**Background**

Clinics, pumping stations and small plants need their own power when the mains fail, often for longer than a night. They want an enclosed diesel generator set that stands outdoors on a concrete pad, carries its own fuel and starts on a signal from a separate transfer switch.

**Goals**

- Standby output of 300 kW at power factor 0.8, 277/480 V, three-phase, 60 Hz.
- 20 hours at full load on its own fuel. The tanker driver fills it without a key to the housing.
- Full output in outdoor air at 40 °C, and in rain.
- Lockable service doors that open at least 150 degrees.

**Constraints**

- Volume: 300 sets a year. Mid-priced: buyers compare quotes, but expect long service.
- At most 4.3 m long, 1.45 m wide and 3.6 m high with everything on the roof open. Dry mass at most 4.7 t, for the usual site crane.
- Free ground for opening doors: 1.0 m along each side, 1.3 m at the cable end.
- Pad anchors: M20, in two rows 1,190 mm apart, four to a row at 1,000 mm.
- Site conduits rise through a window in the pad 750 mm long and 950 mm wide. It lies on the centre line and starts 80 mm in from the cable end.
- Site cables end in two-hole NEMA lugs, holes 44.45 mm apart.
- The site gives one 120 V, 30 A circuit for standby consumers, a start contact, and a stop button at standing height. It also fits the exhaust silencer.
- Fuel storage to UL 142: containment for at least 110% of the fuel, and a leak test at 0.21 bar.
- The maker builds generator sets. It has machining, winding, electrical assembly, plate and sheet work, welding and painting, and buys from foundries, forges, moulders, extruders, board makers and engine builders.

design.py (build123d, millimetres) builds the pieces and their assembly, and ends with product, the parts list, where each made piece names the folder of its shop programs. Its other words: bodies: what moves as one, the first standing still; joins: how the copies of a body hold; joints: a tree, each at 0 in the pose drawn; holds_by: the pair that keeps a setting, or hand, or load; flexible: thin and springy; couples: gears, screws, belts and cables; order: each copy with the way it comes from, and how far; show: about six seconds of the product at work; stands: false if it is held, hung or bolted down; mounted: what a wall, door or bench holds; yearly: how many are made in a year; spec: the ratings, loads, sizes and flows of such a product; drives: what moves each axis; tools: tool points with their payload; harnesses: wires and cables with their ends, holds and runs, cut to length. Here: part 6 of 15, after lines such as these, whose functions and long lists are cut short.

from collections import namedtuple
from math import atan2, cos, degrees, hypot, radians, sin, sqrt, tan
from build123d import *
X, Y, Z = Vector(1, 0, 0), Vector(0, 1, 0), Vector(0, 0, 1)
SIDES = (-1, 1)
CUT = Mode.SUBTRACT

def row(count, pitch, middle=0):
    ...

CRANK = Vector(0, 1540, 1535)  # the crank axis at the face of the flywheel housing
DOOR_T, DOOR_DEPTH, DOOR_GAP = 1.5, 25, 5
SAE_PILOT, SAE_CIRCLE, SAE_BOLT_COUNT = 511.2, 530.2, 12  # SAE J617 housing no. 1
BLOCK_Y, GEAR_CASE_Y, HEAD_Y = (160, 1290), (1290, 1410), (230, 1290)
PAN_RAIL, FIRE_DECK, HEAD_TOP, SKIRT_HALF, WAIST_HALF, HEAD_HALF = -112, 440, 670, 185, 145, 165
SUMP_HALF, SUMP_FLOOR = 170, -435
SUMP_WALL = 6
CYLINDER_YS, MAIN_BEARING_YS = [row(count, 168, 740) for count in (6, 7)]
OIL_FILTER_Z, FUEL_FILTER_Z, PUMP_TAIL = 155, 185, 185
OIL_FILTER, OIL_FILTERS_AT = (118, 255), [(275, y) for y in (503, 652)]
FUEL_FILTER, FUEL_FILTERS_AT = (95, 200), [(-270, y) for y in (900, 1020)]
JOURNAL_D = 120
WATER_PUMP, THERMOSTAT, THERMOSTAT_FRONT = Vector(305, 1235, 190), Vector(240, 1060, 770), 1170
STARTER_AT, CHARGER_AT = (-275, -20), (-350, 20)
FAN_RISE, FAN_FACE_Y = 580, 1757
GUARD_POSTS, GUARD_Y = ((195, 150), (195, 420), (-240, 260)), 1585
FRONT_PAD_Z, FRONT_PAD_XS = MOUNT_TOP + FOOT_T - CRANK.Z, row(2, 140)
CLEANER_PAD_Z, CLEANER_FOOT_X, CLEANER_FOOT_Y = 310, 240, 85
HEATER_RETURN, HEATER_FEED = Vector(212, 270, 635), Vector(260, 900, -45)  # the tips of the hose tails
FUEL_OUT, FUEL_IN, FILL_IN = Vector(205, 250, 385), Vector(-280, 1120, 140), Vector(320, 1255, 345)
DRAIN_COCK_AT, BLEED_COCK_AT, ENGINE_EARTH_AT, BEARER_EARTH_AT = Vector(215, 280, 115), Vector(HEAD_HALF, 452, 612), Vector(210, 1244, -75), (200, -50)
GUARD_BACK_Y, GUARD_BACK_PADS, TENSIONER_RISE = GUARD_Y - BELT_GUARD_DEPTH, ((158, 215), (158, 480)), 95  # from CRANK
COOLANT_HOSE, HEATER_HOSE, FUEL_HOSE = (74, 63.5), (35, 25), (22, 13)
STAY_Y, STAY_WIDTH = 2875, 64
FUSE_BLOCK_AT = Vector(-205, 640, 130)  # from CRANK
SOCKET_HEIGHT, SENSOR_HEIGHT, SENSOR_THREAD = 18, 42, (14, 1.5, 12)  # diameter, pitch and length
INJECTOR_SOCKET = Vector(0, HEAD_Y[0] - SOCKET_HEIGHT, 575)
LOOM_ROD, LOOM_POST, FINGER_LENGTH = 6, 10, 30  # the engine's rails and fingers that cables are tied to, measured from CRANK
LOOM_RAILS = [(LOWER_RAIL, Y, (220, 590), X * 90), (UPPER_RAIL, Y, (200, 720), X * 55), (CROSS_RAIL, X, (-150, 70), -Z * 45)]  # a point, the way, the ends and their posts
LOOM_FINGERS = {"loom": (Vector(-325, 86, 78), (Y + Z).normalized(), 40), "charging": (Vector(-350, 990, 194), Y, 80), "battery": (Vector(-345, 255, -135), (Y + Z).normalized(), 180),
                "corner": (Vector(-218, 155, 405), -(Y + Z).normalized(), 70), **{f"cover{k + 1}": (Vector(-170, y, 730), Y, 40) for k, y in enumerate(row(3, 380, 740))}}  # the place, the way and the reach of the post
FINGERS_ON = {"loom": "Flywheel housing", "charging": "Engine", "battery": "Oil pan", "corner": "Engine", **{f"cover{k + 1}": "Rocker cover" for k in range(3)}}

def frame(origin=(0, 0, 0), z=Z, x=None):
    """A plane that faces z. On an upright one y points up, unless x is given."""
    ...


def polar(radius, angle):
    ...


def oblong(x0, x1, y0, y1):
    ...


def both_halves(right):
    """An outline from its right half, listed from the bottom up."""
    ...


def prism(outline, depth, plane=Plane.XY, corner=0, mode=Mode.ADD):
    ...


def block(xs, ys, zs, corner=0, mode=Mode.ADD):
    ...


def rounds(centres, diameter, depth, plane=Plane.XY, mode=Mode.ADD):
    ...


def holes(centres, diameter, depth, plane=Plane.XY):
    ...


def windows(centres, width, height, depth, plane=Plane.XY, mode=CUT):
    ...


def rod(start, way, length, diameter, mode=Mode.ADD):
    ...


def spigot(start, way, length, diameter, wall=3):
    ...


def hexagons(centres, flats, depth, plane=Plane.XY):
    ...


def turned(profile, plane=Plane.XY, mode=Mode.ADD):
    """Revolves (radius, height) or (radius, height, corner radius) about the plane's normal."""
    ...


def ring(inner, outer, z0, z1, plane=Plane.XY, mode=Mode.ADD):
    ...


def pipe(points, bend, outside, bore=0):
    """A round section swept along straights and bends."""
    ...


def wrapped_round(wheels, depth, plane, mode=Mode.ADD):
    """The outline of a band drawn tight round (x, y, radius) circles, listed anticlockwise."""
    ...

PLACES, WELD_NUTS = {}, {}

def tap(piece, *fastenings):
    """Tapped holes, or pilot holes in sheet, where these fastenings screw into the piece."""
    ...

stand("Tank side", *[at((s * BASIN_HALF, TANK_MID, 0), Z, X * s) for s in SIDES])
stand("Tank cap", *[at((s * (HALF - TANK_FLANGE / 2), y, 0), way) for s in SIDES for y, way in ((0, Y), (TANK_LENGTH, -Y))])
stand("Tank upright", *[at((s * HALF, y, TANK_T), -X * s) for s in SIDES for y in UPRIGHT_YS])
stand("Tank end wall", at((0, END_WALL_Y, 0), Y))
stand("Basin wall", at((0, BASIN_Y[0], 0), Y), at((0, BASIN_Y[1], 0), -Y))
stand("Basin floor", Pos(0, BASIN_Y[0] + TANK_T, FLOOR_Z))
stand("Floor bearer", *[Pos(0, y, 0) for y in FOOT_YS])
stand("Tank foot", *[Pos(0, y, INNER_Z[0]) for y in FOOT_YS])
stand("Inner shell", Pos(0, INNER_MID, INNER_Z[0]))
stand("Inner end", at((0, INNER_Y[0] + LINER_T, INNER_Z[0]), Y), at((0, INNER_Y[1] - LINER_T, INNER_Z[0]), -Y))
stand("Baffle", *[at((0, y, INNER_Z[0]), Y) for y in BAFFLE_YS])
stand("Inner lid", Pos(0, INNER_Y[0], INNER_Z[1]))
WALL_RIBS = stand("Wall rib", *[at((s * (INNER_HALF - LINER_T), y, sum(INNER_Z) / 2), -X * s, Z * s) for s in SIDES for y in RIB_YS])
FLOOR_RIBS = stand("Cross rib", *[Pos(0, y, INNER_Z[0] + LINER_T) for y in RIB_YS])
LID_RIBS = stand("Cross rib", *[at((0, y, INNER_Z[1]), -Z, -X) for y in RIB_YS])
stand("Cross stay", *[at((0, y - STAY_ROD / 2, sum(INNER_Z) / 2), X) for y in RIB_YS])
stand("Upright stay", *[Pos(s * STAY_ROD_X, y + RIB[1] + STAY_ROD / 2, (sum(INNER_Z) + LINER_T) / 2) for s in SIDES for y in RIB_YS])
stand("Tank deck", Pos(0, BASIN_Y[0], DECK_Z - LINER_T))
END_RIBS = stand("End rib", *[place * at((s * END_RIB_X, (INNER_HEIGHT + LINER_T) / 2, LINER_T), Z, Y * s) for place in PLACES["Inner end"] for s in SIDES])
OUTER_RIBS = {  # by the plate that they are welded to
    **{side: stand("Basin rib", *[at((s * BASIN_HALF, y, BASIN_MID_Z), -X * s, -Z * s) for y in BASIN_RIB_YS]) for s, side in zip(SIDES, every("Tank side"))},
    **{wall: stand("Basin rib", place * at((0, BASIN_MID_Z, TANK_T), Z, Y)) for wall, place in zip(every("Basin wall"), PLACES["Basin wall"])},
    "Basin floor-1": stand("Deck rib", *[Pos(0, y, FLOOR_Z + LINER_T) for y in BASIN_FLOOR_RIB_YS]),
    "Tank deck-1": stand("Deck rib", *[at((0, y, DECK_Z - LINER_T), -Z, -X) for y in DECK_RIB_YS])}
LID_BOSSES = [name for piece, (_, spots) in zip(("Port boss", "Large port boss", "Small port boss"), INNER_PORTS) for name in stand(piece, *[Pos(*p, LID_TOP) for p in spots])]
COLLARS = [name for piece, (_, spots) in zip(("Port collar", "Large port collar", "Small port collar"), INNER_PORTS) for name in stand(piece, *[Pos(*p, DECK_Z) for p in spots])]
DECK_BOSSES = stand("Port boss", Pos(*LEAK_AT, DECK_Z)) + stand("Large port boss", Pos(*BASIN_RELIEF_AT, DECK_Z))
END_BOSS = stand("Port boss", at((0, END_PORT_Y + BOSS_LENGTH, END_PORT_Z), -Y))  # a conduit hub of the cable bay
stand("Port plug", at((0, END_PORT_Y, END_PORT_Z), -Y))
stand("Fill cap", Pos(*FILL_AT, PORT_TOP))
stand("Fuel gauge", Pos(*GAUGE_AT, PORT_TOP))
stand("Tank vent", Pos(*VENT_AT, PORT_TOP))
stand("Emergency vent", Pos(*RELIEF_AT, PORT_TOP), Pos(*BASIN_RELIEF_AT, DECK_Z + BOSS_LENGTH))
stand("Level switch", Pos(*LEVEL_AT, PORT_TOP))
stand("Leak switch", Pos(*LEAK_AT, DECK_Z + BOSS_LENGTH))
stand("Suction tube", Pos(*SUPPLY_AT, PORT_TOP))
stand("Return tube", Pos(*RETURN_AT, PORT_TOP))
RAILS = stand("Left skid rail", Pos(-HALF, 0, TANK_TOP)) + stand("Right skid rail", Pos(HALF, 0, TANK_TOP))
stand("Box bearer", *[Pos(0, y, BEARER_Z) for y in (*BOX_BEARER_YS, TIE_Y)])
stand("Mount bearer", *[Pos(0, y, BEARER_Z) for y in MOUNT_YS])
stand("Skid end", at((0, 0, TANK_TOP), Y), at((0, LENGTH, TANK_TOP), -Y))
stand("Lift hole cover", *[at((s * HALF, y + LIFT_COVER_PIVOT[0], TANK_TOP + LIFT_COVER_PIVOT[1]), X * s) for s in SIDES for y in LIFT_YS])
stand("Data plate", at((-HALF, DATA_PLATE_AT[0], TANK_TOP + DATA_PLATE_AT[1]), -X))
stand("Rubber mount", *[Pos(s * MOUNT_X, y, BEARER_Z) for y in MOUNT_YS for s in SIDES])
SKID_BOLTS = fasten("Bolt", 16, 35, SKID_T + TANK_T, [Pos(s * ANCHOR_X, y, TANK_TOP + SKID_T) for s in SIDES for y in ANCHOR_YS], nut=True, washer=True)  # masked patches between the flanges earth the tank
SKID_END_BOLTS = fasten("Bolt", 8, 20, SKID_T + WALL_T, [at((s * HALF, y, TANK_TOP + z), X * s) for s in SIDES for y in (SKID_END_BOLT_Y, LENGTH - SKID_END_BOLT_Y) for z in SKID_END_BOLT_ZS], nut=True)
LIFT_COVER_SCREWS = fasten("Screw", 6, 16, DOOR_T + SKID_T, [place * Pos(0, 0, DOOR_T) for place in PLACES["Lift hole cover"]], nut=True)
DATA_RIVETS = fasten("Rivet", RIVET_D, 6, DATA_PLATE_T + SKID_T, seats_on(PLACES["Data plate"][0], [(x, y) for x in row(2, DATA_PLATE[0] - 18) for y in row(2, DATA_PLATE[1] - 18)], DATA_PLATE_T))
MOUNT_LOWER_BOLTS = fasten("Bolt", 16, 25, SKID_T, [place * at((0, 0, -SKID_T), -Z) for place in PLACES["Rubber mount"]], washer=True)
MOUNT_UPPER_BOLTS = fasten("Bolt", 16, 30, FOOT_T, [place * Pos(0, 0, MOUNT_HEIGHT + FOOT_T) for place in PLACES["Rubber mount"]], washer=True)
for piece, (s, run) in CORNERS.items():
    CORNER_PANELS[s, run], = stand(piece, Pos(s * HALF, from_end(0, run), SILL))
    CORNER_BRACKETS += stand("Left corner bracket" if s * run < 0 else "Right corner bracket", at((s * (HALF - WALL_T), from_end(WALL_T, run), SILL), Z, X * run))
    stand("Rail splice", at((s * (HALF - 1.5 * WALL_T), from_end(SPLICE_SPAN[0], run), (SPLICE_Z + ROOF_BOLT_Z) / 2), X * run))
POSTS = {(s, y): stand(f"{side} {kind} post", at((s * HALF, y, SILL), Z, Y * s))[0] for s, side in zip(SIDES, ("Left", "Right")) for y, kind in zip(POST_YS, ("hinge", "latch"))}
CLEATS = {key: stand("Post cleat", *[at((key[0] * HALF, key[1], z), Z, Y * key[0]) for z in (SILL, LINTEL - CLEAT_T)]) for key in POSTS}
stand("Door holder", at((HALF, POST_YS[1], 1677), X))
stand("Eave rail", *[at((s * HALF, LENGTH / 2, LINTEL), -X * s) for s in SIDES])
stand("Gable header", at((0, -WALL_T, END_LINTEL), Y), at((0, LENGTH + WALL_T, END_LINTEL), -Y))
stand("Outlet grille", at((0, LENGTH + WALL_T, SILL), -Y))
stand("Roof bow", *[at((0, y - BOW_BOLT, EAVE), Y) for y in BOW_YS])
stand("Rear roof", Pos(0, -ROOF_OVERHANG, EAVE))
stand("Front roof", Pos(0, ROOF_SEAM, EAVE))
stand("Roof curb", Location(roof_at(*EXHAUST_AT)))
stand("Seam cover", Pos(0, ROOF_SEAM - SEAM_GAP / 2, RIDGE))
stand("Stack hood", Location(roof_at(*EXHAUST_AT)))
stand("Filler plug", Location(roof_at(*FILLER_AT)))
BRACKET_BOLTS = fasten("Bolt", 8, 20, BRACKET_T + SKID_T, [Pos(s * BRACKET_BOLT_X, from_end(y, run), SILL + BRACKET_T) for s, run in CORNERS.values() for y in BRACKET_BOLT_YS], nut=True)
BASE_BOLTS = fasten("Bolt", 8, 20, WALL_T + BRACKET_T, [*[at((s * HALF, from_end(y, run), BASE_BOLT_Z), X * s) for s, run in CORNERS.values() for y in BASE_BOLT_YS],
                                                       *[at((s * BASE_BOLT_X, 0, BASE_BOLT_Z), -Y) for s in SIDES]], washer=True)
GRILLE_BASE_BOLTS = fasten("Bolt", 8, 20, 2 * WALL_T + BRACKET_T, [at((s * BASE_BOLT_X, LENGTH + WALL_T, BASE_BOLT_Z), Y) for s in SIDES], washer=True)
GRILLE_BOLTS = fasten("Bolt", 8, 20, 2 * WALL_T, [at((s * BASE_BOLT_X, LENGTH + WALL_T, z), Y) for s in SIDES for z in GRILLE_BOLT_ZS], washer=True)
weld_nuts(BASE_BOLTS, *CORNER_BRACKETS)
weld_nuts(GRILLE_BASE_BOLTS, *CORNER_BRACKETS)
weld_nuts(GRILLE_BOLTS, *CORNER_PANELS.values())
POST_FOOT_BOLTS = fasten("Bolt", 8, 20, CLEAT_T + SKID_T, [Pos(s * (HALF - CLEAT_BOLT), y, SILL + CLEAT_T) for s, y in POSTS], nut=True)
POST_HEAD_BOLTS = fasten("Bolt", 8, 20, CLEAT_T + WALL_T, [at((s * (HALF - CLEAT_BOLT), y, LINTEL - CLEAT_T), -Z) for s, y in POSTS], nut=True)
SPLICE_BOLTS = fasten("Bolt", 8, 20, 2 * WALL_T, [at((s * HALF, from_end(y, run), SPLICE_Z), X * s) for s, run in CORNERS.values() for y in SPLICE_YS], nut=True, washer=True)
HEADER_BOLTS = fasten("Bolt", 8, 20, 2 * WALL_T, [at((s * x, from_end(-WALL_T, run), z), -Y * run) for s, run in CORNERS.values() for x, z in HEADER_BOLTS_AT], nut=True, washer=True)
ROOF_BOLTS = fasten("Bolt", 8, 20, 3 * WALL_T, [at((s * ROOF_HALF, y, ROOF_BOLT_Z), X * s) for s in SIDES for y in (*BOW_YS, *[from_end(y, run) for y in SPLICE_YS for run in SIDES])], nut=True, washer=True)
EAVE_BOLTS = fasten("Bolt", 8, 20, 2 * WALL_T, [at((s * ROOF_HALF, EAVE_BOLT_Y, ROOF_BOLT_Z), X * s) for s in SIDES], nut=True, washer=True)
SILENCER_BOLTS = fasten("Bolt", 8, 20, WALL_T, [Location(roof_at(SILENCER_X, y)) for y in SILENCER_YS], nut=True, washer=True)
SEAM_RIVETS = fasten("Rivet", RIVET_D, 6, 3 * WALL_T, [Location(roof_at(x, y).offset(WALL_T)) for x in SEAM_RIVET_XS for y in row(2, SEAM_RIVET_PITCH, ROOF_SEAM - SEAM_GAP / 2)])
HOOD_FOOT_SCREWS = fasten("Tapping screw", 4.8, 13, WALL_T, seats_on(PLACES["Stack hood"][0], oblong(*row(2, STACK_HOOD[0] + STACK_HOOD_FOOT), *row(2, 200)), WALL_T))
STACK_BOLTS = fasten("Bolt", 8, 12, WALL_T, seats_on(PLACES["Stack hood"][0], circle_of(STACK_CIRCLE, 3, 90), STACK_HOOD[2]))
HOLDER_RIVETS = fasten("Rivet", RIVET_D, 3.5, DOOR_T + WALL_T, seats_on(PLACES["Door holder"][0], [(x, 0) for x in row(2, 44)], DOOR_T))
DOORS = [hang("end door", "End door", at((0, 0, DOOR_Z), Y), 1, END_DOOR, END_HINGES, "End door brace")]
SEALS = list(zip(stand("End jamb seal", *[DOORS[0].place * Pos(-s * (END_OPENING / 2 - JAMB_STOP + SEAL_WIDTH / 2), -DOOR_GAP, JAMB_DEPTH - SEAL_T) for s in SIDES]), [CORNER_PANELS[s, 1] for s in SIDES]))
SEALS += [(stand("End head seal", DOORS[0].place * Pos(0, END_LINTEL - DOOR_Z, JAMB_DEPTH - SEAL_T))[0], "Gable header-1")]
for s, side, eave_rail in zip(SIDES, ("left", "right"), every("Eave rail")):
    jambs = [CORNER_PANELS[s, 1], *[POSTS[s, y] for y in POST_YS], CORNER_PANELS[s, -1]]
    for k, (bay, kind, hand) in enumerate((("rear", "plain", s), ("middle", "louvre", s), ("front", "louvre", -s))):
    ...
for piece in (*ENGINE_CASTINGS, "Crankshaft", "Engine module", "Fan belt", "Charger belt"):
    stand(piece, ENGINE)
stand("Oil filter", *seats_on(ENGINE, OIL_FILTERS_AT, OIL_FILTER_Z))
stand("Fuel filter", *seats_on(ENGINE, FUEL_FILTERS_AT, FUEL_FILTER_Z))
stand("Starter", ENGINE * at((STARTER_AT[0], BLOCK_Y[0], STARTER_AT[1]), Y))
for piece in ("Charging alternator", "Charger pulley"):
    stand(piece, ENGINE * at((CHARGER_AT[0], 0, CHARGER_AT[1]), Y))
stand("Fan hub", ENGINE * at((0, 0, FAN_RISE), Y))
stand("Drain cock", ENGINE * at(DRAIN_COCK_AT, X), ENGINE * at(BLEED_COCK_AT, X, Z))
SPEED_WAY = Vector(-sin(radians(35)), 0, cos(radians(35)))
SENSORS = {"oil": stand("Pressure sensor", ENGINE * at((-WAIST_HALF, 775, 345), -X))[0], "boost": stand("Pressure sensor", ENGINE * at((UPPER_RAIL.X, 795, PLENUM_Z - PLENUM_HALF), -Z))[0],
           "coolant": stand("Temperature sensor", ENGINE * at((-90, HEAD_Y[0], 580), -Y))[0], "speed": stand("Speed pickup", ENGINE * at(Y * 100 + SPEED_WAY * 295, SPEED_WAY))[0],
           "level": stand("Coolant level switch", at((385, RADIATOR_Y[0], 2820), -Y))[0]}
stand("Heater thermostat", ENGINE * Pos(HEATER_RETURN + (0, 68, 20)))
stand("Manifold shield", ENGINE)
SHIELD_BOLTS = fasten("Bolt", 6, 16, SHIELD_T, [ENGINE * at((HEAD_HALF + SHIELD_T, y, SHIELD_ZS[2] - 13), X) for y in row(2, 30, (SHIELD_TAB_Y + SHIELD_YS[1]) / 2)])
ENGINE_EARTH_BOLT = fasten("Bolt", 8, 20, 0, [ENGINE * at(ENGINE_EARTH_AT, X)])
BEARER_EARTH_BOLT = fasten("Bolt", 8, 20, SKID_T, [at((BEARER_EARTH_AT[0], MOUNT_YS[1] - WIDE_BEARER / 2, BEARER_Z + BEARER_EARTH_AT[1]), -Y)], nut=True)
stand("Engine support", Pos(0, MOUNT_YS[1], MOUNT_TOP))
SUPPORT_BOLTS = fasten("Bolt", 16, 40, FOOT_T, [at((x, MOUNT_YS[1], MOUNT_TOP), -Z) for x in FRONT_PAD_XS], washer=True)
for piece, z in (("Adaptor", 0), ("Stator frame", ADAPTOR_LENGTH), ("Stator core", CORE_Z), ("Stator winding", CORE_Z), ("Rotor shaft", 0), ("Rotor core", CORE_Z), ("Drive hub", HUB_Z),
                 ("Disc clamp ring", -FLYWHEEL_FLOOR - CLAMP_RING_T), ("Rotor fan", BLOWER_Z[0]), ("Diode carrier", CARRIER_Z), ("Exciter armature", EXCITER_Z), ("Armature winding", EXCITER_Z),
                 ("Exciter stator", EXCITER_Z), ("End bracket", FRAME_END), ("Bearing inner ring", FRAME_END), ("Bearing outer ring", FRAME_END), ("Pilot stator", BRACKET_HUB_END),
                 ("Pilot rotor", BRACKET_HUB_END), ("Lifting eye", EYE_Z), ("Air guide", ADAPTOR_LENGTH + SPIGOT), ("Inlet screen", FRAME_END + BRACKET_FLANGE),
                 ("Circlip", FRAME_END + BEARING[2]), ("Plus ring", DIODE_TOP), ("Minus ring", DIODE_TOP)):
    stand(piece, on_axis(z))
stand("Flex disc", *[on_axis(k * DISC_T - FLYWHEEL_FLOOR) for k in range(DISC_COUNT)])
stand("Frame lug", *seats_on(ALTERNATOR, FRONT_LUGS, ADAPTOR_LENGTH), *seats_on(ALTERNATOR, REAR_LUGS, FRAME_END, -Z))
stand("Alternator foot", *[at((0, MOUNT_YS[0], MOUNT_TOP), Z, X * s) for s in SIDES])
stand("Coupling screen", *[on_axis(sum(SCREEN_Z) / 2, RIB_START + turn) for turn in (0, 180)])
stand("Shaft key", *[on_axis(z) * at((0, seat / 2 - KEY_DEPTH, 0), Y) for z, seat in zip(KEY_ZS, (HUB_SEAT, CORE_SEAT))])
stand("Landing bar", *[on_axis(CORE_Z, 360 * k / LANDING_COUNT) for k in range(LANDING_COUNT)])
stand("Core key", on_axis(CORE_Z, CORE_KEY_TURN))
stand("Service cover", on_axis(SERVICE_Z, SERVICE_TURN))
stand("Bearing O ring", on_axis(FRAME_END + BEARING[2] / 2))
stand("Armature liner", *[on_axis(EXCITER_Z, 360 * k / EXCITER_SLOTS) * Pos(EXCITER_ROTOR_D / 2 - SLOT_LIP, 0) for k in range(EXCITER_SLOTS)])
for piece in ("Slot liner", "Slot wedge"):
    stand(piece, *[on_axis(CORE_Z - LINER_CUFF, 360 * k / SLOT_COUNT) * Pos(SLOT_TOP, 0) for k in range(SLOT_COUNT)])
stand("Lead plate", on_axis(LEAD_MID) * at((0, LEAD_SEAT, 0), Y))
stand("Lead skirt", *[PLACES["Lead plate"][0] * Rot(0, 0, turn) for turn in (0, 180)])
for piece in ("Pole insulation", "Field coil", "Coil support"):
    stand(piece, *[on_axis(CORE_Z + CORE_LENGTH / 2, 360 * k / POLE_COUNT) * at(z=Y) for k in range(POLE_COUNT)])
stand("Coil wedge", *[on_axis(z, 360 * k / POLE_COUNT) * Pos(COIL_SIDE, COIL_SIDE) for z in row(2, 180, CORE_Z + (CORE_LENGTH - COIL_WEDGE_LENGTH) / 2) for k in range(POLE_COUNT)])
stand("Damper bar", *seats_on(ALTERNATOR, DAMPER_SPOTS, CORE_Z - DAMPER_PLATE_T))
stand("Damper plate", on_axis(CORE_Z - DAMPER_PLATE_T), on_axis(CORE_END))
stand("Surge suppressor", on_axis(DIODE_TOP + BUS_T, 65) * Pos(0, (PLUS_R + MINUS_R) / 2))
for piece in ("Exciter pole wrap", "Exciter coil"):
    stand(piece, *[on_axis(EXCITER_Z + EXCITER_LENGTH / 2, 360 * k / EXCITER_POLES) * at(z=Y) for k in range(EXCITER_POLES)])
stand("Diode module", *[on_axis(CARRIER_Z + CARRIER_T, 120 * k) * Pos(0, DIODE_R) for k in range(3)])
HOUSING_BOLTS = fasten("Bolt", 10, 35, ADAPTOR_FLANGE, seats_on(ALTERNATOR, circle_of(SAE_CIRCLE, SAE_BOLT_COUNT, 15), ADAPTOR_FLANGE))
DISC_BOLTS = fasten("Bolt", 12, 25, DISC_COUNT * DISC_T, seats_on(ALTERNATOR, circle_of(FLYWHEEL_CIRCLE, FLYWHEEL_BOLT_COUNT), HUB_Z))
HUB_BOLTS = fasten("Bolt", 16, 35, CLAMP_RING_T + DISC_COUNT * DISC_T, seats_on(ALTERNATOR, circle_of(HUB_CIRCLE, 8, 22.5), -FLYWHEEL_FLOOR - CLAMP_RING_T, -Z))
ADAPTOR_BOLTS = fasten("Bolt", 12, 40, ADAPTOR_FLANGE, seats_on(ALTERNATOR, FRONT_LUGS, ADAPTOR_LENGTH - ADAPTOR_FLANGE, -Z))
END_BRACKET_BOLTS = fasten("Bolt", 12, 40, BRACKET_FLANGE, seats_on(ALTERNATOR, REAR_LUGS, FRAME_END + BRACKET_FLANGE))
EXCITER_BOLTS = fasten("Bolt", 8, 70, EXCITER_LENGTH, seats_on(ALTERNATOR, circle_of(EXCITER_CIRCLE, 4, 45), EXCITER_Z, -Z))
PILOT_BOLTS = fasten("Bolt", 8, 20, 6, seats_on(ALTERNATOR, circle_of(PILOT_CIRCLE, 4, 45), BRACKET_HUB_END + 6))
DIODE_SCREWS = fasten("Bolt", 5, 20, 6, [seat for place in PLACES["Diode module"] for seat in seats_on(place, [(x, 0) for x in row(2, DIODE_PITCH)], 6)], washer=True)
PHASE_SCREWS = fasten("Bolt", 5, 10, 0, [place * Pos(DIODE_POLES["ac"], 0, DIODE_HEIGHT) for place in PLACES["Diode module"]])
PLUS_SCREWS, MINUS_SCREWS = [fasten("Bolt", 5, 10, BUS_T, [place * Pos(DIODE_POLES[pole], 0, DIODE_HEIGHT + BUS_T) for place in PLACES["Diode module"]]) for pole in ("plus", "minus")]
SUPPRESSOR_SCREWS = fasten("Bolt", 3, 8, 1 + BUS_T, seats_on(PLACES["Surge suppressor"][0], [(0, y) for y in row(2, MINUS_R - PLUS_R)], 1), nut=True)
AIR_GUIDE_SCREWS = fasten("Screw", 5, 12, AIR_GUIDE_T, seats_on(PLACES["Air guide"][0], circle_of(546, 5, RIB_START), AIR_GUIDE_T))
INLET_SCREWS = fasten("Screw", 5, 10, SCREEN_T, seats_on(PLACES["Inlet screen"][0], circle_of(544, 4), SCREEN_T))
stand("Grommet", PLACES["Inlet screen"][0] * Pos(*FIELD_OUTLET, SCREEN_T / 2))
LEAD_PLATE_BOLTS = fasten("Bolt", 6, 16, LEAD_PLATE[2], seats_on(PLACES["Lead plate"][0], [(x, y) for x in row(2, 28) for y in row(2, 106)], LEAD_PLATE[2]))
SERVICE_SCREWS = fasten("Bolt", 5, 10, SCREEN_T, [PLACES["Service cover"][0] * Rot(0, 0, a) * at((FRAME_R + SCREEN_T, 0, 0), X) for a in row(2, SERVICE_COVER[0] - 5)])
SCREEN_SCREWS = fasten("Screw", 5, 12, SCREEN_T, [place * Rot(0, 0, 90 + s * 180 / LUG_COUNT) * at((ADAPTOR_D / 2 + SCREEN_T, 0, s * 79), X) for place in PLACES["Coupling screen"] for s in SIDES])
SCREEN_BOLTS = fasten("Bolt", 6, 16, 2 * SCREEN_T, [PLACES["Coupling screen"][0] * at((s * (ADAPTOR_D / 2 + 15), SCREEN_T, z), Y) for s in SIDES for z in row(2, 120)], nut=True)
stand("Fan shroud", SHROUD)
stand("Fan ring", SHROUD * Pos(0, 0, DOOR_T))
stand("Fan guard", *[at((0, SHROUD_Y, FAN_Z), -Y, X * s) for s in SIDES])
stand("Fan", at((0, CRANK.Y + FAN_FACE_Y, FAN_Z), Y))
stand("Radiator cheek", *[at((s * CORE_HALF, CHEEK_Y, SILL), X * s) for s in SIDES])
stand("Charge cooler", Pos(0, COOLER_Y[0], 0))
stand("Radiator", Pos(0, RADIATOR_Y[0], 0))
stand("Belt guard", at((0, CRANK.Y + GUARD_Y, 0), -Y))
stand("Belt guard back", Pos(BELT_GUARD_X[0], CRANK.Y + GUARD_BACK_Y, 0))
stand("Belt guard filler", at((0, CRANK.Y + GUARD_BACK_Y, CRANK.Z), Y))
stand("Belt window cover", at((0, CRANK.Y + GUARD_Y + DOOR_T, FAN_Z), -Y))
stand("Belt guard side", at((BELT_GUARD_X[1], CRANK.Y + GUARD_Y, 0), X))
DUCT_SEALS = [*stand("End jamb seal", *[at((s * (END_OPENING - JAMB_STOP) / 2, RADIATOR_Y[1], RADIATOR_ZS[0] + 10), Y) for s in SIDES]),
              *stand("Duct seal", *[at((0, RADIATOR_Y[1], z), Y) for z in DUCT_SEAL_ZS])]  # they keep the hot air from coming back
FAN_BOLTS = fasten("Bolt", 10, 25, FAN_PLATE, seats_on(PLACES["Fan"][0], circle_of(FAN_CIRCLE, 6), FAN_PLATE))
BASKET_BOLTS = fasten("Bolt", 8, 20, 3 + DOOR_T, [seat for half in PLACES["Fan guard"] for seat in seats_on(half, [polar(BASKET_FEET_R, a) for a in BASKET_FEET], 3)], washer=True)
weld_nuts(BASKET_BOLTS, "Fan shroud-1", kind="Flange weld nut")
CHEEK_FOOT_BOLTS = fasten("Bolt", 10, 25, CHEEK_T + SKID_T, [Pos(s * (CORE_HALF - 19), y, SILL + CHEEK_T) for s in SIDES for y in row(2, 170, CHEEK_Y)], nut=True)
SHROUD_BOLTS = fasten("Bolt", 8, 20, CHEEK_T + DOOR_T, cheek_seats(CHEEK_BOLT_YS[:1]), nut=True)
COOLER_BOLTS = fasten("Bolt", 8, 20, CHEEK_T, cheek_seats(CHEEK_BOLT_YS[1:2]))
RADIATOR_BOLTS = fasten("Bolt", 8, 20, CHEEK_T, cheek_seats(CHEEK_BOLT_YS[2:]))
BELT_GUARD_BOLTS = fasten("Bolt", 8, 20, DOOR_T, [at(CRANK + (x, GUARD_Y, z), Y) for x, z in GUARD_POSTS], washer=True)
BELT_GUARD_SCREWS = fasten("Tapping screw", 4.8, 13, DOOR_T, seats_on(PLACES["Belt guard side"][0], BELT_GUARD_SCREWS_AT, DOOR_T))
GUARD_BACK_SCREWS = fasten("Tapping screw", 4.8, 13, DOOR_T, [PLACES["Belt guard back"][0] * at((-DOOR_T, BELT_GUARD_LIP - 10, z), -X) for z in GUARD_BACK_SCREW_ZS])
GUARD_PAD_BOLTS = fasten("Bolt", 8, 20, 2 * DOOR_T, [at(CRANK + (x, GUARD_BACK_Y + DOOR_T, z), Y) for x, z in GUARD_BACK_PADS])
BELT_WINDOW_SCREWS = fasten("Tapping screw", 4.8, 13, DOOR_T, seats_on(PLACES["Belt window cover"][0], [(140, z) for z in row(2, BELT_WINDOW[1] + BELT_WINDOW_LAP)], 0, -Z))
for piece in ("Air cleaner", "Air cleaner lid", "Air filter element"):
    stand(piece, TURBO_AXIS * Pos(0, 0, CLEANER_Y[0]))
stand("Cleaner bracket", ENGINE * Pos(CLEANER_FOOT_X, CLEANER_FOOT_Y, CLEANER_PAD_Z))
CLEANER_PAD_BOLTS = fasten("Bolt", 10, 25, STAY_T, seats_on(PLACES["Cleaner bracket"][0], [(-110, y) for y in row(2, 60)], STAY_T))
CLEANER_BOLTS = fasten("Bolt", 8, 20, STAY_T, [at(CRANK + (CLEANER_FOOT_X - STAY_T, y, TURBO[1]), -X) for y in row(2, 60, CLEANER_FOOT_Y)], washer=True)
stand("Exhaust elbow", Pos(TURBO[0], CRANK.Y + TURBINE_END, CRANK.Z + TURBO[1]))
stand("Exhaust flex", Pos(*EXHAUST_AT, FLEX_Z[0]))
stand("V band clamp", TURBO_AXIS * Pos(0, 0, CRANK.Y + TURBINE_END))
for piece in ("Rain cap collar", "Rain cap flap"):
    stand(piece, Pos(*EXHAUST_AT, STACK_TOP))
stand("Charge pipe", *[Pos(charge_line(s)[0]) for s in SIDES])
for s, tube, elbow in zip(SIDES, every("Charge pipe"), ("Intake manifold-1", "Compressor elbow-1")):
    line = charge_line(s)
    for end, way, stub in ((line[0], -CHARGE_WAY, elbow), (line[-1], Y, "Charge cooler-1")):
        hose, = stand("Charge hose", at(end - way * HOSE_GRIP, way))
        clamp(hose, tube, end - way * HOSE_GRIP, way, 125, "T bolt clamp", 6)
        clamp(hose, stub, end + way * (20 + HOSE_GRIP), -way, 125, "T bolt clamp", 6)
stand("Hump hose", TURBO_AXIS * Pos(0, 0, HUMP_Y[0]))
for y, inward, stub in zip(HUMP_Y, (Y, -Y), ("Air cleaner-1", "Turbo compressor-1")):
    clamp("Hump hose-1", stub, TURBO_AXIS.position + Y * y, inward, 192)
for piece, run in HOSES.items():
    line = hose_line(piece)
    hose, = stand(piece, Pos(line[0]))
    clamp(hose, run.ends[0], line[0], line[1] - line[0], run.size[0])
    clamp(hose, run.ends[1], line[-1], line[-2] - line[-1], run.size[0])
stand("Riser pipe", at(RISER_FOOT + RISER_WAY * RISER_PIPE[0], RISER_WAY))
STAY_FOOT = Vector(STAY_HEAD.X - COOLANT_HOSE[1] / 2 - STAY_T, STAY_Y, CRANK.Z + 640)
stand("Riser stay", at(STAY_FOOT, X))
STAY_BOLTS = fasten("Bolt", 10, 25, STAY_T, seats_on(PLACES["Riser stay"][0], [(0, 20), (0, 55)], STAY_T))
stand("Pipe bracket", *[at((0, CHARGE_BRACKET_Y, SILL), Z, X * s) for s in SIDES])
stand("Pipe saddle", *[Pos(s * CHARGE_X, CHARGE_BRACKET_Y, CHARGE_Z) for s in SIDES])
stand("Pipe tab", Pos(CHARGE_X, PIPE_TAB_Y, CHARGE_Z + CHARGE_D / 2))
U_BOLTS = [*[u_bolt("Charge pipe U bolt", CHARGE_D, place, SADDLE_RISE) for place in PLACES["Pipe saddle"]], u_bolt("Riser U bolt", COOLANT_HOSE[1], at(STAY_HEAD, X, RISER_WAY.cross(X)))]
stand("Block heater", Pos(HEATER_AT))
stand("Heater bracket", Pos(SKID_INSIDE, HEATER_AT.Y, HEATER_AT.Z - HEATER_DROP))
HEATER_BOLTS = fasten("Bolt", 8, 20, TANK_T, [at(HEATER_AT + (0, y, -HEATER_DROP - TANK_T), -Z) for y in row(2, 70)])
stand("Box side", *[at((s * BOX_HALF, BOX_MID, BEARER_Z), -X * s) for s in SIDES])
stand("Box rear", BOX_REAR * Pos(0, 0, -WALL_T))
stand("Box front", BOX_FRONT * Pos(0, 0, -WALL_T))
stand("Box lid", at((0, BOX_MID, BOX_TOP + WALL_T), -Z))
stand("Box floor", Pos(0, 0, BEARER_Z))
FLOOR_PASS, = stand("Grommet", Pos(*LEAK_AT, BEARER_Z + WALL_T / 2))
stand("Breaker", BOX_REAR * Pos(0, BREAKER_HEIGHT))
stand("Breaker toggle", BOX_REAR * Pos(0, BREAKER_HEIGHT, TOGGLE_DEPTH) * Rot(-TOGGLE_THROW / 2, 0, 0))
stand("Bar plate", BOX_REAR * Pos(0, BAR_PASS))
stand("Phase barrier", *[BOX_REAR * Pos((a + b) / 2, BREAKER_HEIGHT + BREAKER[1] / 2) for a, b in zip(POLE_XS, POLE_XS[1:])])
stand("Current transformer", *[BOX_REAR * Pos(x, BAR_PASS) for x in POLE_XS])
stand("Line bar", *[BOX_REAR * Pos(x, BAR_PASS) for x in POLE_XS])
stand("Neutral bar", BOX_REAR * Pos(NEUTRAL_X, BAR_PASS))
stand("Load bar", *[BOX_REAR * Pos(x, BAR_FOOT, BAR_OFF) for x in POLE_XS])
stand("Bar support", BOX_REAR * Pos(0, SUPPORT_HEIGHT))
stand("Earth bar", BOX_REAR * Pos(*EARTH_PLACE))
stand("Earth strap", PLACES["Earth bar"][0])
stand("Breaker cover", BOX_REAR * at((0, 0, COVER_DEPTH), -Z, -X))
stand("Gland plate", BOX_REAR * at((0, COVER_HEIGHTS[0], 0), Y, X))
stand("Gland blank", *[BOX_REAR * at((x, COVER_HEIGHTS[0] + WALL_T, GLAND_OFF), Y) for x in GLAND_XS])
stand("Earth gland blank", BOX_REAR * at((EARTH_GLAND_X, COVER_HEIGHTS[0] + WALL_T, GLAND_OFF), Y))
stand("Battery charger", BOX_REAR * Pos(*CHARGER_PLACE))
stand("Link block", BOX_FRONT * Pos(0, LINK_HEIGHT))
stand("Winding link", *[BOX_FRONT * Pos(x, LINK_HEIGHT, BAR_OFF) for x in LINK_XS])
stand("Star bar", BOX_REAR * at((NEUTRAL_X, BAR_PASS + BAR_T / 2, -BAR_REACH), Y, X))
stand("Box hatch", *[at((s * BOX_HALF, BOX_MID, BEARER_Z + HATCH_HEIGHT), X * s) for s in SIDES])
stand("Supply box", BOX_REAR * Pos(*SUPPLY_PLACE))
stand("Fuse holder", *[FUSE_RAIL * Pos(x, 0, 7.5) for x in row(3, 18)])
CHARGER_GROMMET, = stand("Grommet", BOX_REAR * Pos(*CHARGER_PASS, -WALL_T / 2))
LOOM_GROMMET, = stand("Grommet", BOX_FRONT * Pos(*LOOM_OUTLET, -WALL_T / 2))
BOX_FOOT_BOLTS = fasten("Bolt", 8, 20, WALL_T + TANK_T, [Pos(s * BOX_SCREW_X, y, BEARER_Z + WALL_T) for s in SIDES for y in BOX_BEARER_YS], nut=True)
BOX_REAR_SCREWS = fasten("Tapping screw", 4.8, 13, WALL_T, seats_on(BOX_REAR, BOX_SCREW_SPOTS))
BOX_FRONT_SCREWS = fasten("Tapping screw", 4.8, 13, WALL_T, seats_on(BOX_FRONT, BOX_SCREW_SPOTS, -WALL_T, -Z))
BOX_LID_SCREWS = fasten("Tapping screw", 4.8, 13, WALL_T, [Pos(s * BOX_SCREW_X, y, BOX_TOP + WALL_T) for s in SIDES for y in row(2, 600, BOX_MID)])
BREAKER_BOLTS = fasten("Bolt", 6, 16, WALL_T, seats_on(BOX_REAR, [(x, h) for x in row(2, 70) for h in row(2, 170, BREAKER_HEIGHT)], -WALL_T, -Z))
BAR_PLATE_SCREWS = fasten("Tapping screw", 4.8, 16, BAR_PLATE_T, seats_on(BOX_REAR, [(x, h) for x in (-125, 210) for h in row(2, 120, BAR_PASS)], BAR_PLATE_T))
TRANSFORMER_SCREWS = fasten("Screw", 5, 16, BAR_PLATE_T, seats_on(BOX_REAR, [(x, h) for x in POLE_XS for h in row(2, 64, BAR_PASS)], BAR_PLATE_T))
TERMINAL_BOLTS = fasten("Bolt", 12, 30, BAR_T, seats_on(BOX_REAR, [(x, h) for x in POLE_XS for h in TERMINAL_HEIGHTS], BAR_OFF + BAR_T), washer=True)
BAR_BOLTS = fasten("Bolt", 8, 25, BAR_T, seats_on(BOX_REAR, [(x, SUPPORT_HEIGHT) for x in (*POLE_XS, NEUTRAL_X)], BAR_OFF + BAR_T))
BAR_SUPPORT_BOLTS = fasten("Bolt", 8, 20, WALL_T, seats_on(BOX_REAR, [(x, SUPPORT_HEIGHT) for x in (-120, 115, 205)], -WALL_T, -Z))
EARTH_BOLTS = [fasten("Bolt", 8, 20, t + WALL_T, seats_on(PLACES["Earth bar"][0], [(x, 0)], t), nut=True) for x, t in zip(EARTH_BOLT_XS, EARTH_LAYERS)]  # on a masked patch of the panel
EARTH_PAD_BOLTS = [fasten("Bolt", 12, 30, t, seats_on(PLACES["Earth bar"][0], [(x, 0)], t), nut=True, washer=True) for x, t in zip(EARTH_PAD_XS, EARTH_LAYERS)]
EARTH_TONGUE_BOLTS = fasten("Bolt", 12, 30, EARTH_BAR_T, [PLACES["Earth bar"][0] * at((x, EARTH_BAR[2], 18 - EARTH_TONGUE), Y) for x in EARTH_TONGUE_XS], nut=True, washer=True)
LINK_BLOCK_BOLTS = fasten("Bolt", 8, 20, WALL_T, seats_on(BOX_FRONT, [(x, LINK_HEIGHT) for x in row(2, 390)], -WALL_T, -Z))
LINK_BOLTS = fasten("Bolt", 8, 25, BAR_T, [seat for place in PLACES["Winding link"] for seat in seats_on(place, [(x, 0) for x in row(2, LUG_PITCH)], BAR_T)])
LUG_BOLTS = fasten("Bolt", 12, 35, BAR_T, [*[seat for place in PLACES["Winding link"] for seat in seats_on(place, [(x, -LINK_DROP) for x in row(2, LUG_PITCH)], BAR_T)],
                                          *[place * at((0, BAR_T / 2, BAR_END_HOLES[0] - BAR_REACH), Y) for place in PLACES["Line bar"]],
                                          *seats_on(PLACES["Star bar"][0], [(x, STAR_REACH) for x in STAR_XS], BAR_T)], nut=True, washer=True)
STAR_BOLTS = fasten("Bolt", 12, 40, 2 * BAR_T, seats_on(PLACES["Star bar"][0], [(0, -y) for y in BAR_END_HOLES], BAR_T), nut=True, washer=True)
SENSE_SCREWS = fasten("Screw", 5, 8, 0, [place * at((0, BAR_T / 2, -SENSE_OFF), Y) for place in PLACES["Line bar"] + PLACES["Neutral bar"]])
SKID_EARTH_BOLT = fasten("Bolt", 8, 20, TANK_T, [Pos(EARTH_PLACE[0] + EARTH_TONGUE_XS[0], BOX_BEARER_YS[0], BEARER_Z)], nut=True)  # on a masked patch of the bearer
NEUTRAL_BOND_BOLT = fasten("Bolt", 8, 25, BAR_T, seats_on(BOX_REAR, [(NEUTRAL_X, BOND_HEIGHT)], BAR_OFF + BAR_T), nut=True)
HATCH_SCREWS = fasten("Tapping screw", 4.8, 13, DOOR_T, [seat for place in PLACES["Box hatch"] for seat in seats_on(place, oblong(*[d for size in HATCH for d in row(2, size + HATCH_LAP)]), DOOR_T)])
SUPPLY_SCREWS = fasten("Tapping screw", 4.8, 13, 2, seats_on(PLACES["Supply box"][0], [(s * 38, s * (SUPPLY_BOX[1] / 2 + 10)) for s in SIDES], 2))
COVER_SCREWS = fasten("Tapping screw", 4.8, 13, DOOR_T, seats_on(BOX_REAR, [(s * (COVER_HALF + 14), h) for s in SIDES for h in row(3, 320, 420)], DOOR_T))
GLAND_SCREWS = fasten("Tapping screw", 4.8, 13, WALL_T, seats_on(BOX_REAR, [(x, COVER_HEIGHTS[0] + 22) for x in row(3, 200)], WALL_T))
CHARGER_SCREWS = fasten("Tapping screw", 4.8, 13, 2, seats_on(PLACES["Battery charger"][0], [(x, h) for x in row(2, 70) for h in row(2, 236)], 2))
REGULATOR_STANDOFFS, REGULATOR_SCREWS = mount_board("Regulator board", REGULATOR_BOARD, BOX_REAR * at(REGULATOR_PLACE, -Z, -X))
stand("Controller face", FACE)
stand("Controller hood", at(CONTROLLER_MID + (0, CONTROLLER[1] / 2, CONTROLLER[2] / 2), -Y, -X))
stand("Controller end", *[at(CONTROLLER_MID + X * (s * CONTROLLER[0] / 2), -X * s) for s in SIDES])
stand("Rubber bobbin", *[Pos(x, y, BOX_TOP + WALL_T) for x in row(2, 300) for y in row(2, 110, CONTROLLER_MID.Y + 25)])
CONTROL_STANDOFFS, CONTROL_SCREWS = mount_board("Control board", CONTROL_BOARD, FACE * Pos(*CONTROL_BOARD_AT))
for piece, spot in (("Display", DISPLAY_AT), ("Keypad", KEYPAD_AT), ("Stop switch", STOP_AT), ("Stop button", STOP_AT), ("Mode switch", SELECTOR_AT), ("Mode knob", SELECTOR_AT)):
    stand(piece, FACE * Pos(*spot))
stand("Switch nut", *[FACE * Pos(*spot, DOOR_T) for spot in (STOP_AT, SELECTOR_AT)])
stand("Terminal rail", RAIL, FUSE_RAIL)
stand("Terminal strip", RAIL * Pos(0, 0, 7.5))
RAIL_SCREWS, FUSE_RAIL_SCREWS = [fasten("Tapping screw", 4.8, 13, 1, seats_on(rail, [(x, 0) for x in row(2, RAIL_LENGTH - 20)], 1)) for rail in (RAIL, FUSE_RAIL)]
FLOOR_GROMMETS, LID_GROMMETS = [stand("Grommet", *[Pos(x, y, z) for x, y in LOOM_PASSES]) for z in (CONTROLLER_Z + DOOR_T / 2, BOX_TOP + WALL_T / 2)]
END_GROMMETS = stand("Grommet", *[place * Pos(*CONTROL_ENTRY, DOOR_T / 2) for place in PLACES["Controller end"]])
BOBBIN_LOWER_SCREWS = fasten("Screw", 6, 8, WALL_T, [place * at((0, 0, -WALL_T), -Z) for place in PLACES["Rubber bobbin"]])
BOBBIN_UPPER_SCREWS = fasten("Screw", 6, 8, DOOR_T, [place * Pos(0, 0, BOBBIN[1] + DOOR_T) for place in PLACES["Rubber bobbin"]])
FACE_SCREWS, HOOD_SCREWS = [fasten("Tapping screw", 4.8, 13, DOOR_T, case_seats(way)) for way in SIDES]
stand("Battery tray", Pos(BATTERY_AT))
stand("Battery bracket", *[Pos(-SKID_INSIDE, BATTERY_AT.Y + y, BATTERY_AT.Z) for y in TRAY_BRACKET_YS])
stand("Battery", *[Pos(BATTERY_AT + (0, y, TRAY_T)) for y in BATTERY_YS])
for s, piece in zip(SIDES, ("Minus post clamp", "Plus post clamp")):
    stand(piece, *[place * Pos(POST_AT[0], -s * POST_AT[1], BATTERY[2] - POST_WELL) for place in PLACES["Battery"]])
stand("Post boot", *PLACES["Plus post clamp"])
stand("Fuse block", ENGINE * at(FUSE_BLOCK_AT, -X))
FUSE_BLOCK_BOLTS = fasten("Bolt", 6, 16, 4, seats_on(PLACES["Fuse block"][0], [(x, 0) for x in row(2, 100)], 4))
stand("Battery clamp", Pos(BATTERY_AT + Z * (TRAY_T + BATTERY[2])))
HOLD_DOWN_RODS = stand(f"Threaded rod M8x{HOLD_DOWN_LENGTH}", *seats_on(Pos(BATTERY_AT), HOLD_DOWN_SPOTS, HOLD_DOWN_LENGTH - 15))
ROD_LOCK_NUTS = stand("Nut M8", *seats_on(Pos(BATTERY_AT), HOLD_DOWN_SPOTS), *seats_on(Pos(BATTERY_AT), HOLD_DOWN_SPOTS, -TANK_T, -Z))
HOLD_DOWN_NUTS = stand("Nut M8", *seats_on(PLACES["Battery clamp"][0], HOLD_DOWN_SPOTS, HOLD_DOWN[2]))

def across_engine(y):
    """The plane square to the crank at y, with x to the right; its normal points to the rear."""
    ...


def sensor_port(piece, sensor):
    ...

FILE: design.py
def filter_head(centres, d, z, wall_x):
    """A domed boss over each can, on a gallery that two arms carry from the block."""
    (x, rear), (_, front) = centres
    for spot in centres:
        turned([(0, 0), (d / 2 + 3, 0), (d / 2 + 3, 22, 8), (24, 46), (0, 46)], frame((*spot, z)))
    hexagons(centres, 22, 54, Plane.XY.offset(z))
    rod((x, rear, z + 23), Y, front - rear, 38)
    rounds([(y, z + 23) for _, y in centres], 42, x - wall_x, Plane.YZ.offset(wall_x))


def hose_sleeve(start, way, length, diameter):
    """A short hose with its two clamps."""
    rod(start, way, length, diameter)
    for along in row(2, length - 22, length / 2 - 6):
        rod(Vector(start) + way * along, way, 12, diameter + 4)


def loom_fingers(piece):
    for finger, along, reach in [LOOM_FINGERS[name] for name, on in FINGERS_ON.items() if on == piece]:
        root = finger - along * (FINGER_LENGTH - 10)
        rod(root + X * reach, -X * reach, abs(reach) + LOOM_ROD, LOOM_POST)
        rod(root, along, FINGER_LENGTH, LOOM_ROD)


def cylinder_block():
    rail, shoulder = SKIRT_HALF + 15, HEAD_HALF - 4
    with BuildPart() as casting:
        prism(both_halves([(rail, PAN_RAIL), (rail, PAN_RAIL + 22), (SKIRT_HALF, PAN_RAIL + 30), (SKIRT_HALF, 80), (WAIST_HALF, 220), (WAIST_HALF, FIRE_DECK - 40),
                           (shoulder, FIRE_DECK - 25), (shoulder, FIRE_DECK)]), BLOCK_Y[1] - BLOCK_Y[0], across_engine(BLOCK_Y[1]))
        for y in MAIN_BEARING_YS:
            prism(both_halves([(SKIRT_HALF + 11, PAN_RAIL + 10), (SKIRT_HALF + 11, 85), (WAIST_HALF + 12, 225), (WAIST_HALF + 12, FIRE_DECK - 10)]), 18, across_engine(y + 9))
        rounds([(s * (SKIRT_HALF - 4), 57) for s in SIDES], 36, BLOCK_Y[1] - BLOCK_Y[0], across_engine(BLOCK_Y[1]))  # oil galleries
        for s in SIDES:
            side = frame((s * WAIST_HALF, 0, 0), X * s)
            core_plugs, gallery_plugs = [(s * y, 345) for y in CYLINDER_YS[::5]], [(s * y, 100) for y in CYLINDER_YS[4:]]
            rounds(core_plugs, 66, 10, side)
            holes(core_plugs, 50, 6, side.offset(4))
            rounds(gallery_plugs, 44, 50, side)
            hexagons(gallery_plugs, 24, 60, side)
        turned([(0, 620), (66, 620, 15), (66, 905, 15), (0, 905)], frame((205, 0, 232), Y))  # oil cooler
    return casting.part


def fuel_side():
    filter_head(FUEL_FILTERS_AT, FUEL_FILTER[0], FUEL_FILTER_Z, 5 - WAIST_HALF)
    rod((FUEL_IN.X, FUEL_IN.Y + 16, FUEL_FILTER_Z + 17), -Y, 90, 26)
    spigot(FUEL_IN, Z, 56, FUEL_HOSE[1], 1.5)
    turned([(0, 1160), (40, 1160, 10), (40, 1235), (30, 1245), (30, 1275), (50, 1275), (50, GEAR_CASE_Y[0]), (0, GEAR_CASE_Y[0])], frame((-235, 0, 275), Y))  # fuel pump
    pipe([(-270, 1045, 215), (-270, 1045, 285), (-250, 1170, 285)], 25, 14)  # from the first filter to the pump, on to the second, and to the head
    pipe([(-220, 1170, 292), (-220, 940, 292), (-220, 900, 215)], 25, 14)
    pipe([(-270, 875, 215), (-270, 875, 300), (-188, 875, 380), (-188, 875, 455), (-HEAD_HALF, 875, 455)], 18, 14)


def make_engine():
    """The cylinder block with its oil cooler, filter heads and fittings."""
    casting = cylinder_block()
    with BuildPart() as fittings:
        filter_head(OIL_FILTERS_AT, OIL_FILTER[0], OIL_FILTER_Z, WAIST_HALF - 5)
        fuel_side()
        pipe([(140, 1060, 250), (262, 1060, 250), (285, 1050, -190)], 30, 22)  # breather tube
        turned([(0, 0), *[(15 + 5 * (k % 2), 6 * k) for k in range(17)], (0, 96)], frame((283, 1051, -195)))
        block((WAIST_HALF, 284), row(2, 36, 1058), row(2, 16, 157), 8)  # its clip
        rod(DRAIN_COCK_AT, -X, 55, 44)
        rod(ENGINE_EARTH_AT, -X, 30, 30)
        spigot(HEATER_FEED, -X, 80, HEATER_HOSE[1])
        pipe([(-SKIRT_HALF + 10, 790, -70), (-290, 790, -20), (-330, 790, 300)], 60, 12)  # dipstick
        ring(24, 40, -4, 4, frame((-332, 790, 316), Y))
        block((FUSE_BLOCK_AT.X, -140), row(2, 120, FUSE_BLOCK_AT.Y), row(2, 40, FUSE_BLOCK_AT.Z))
        for point, along, (start, end), post in LOOM_RAILS:
            rod(point + along * start, along, end - start, LOOM_ROD)
            for place in (start, end):
                rod(point + along * place + post, -post, post.length + LOOM_ROD, LOOM_POST)
        loom_fingers("Engine")
    with BuildPart() as engine:
        add([casting, *fittings.solids()])
        rod((0, 0, 0), Y, GEAR_CASE_Y[1], JOURNAL_D, CUT)
        tap("Engine", FUSE_BLOCK_BOLTS, ENGINE_EARTH_BOLT)
    return engine.part


def make_cylinder_head():
    with BuildPart() as head:
        block((HEAD_HALF - 30, 290), (THERMOSTAT.Y - 65, THERMOSTAT_FRONT), (606, HEAD_TOP - 2), 35)  # thermostat housing
        fillet(head.edges().filter_by(Axis.Z, reverse=True), 14)
        spigot(THERMOSTAT, -Z, 110, COOLANT_HOSE[1])
        block((-HEAD_HALF, HEAD_HALF), HEAD_Y, (FIRE_DECK, HEAD_TOP), 12)
        for y in (HEAD_Y[0] + 14, HEAD_Y[1] - 20):  # lifting eyes
            wrapped_round([(-90, HEAD_TOP - 20, 45), (-90, HEAD_TOP + 50, 35)], 12, across_engine(y))
            holes([(-90, HEAD_TOP + 50)], 36, 12, across_engine(y))
        prism(oblong(-24, 24, -14, 14), SOCKET_HEIGHT + 5, frame(INJECTOR_SOCKET, Y), corner=4)
        block((HEAD_HALF - 10, 235), (HEATER_RETURN.Y + 45, HEATER_RETURN.Y + 90), row(2, 40, HEATER_RETURN.Z))
        spigot(HEATER_RETURN, Y, 45, HEATER_HOSE[1])
        block((HEAD_HALF - 10, 222), row(2, 30, FUEL_OUT.Y), (FUEL_OUT.Z + 60, FUEL_OUT.Z + 90))
        spigot(FUEL_OUT, Z, 60, FUEL_HOSE[1], 1.5)
        tap("Cylinder head", SHIELD_BOLTS)
        sensor_port("Cylinder head", "Heater thermostat")
    return head.part


def make_flywheel_housing():
    seat, bolts = cylinder_block(), [polar(228, a) for a in row(5, 25)]
    with BuildPart() as housing:
        turned([(0, 0), (300, 0), (300, 55), (285, 65), (285, 135), (240, BLOCK_Y[0]), (0, BLOCK_Y[0])], frame(z=Y))
        block((90, CLEANER_FOOT_X), (30, 140), (100, CLEANER_PAD_Z))
        block((-305, 305), (60, 135), (-70, 70), 8)  # side pads, not used
        for s in SIDES:
            holes(oblong(*row(2, 40, s * 98), *row(2, 100)), 16, 25, frame((s * 280, 0, 0), X * s))
        rod((STARTER_AT[0], 70, STARTER_AT[1]), Y, BLOCK_Y[0] - 70, 150)
        rod(PLACES["Speed pickup"][0].position - CRANK, -SPEED_WAY, 25, 36)
        rounds(bolts, 36, 30, across_engine(BLOCK_Y[0] + 14))
        hexagons(bolts, 21, 10, across_engine(BLOCK_Y[0] + 24))
        loom_fingers("Flywheel housing")
        add(seat, mode=CUT)
        rod((0, 0, 0), Y, 120, SAE_PILOT, CUT)
        rod((0, 0, 0), Y, BLOCK_Y[0], JOURNAL_D, CUT)
        tap("Flywheel housing", HOUSING_BOLTS, CLEANER_PAD_BOLTS)
    return housing.part


def make_oil_pan():
    bolts = [(s * (SUMP_HALF + 16), y) for s in SIDES for y in row(12, 84, 740)]
    with BuildPart() as pan:
        prism([(205, PAN_RAIL + 50), (225, SUMP_FLOOR), (800, SUMP_FLOOR), (900, -250), (1225, -250), (1240, PAN_RAIL + 50)], 2 * SUMP_HALF, frame((-SUMP_HALF, 0, 0), X), corner=42)
        fillet(pan.edges().filter_by(Axis.X, reverse=True), 30)
        split(bisect_by=Plane.XY.offset(PAN_RAIL), keep=Keep.BOTTOM)
        offset(amount=-SUMP_WALL, openings=pan.faces().sort_by(Axis.Z)[-1])
        block(row(2, 2 * SUMP_HALF + 56), (190, 1255), (PAN_RAIL - 10, PAN_RAIL), 20)  # flange
        block(row(2, 2 * SUMP_HALF - 20), (220, 1225), (PAN_RAIL - 10, PAN_RAIL), 25, mode=CUT)
        hexagons(bolts, 16, 8, Plane.XY.offset(PAN_RAIL - 18))
        windows([(s * SUMP_HALF, y) for s in SIDES for y in row(6, 84, 530)], 10, 10, PAN_RAIL - SUMP_FLOOR - 45, Plane.XY.offset(SUMP_FLOOR + 40), Mode.ADD)  # ribs
        hexagons([(280, SUMP_FLOOR + 50)], 30, 12, frame((SUMP_HALF, 0, 0), X))  # drain plug
        loom_fingers("Oil pan")
    return pan.part


def make_gear_case():
    rear, front = GEAR_CASE_Y
    bolts = [(135, 685), (180, 615), (217, 535), (253, 455), (290, 370), (325, 290), (355, 200), (335, 125), (275, 50), (-135, 685), (-200, 570), (-262, 440), (-320, 310), (-290, 180)]
    with BuildPart() as case:
        wrapped_round([(0, 0, 175), (WATER_PUMP.X - 45, WATER_PUMP.Z, 100), (0, FAN_RISE, 175), (-230, 270, 100)], front - rear, across_engine(front))
        fillet(case.edges().group_by(Axis.Y)[-1], 25)
        rounds(bolts, 32, front - rear - 28, across_engine(front - 28))
        hexagons(bolts, 16, front - rear - 20, across_engine(front - 20))
        block((-110, 110), (rear + 2, rear + 78), (FRONT_PAD_Z, -100))
        block((CHARGER_AT[0] + 80, -100), (1320, 1400), row(2, 40, CHARGER_AT[1]))
        block((CHARGER_AT[0] + 76, -100), (1400, front), row(2, 100, CHARGER_AT[1]))  # a web behind the belt guard's slot
        block((80, STAY_FOOT.X), row(2, 50, STAY_Y - CRANK.Y), (FAN_RISE, STAY_FOOT.Z - CRANK.Z + 75))
        rod((0, front, FAN_RISE), Y, 90, 130)  # fan bracket and spindle
        rod((0, front, FAN_RISE), Y, 150, 50)
        block((-25, 25), (front - 20, front + 60), row(2, 24, FAN_RISE + TENSIONER_RISE))  # the screw that tightens the fan's belt
        rod((0, front + 40, FAN_RISE + TENSIONER_RISE + 25), -Z, 60, 16)
        hexagons([(0, front + 40)], 24, 10, Plane.XY.offset(FAN_RISE + TENSIONER_RISE + 25))
        rounds(GUARD_POSTS, 24, GUARD_Y - DOOR_T - front, across_engine(GUARD_Y - DOOR_T))
        rounds(GUARD_BACK_PADS, 24, GUARD_BACK_Y - DOOR_T - front, across_engine(GUARD_BACK_Y - DOOR_T))
        pipe([(270, 1385, 300), (335, 1385, 330), (345, 1395, 515)], 35, 48)  # oil filler
        rod((345, 1395, 510), Z, 26, 64)
        block(row(2, 10, 345), row(2, 50, 1395), (536, 550), 4)
        rod((0, rear, 0), Y, front - rear, JOURNAL_D, CUT)
        tap("Gear case", SUPPORT_BOLTS, BELT_GUARD_BOLTS, GUARD_PAD_BOLTS, STAY_BOLTS)
    return case.part
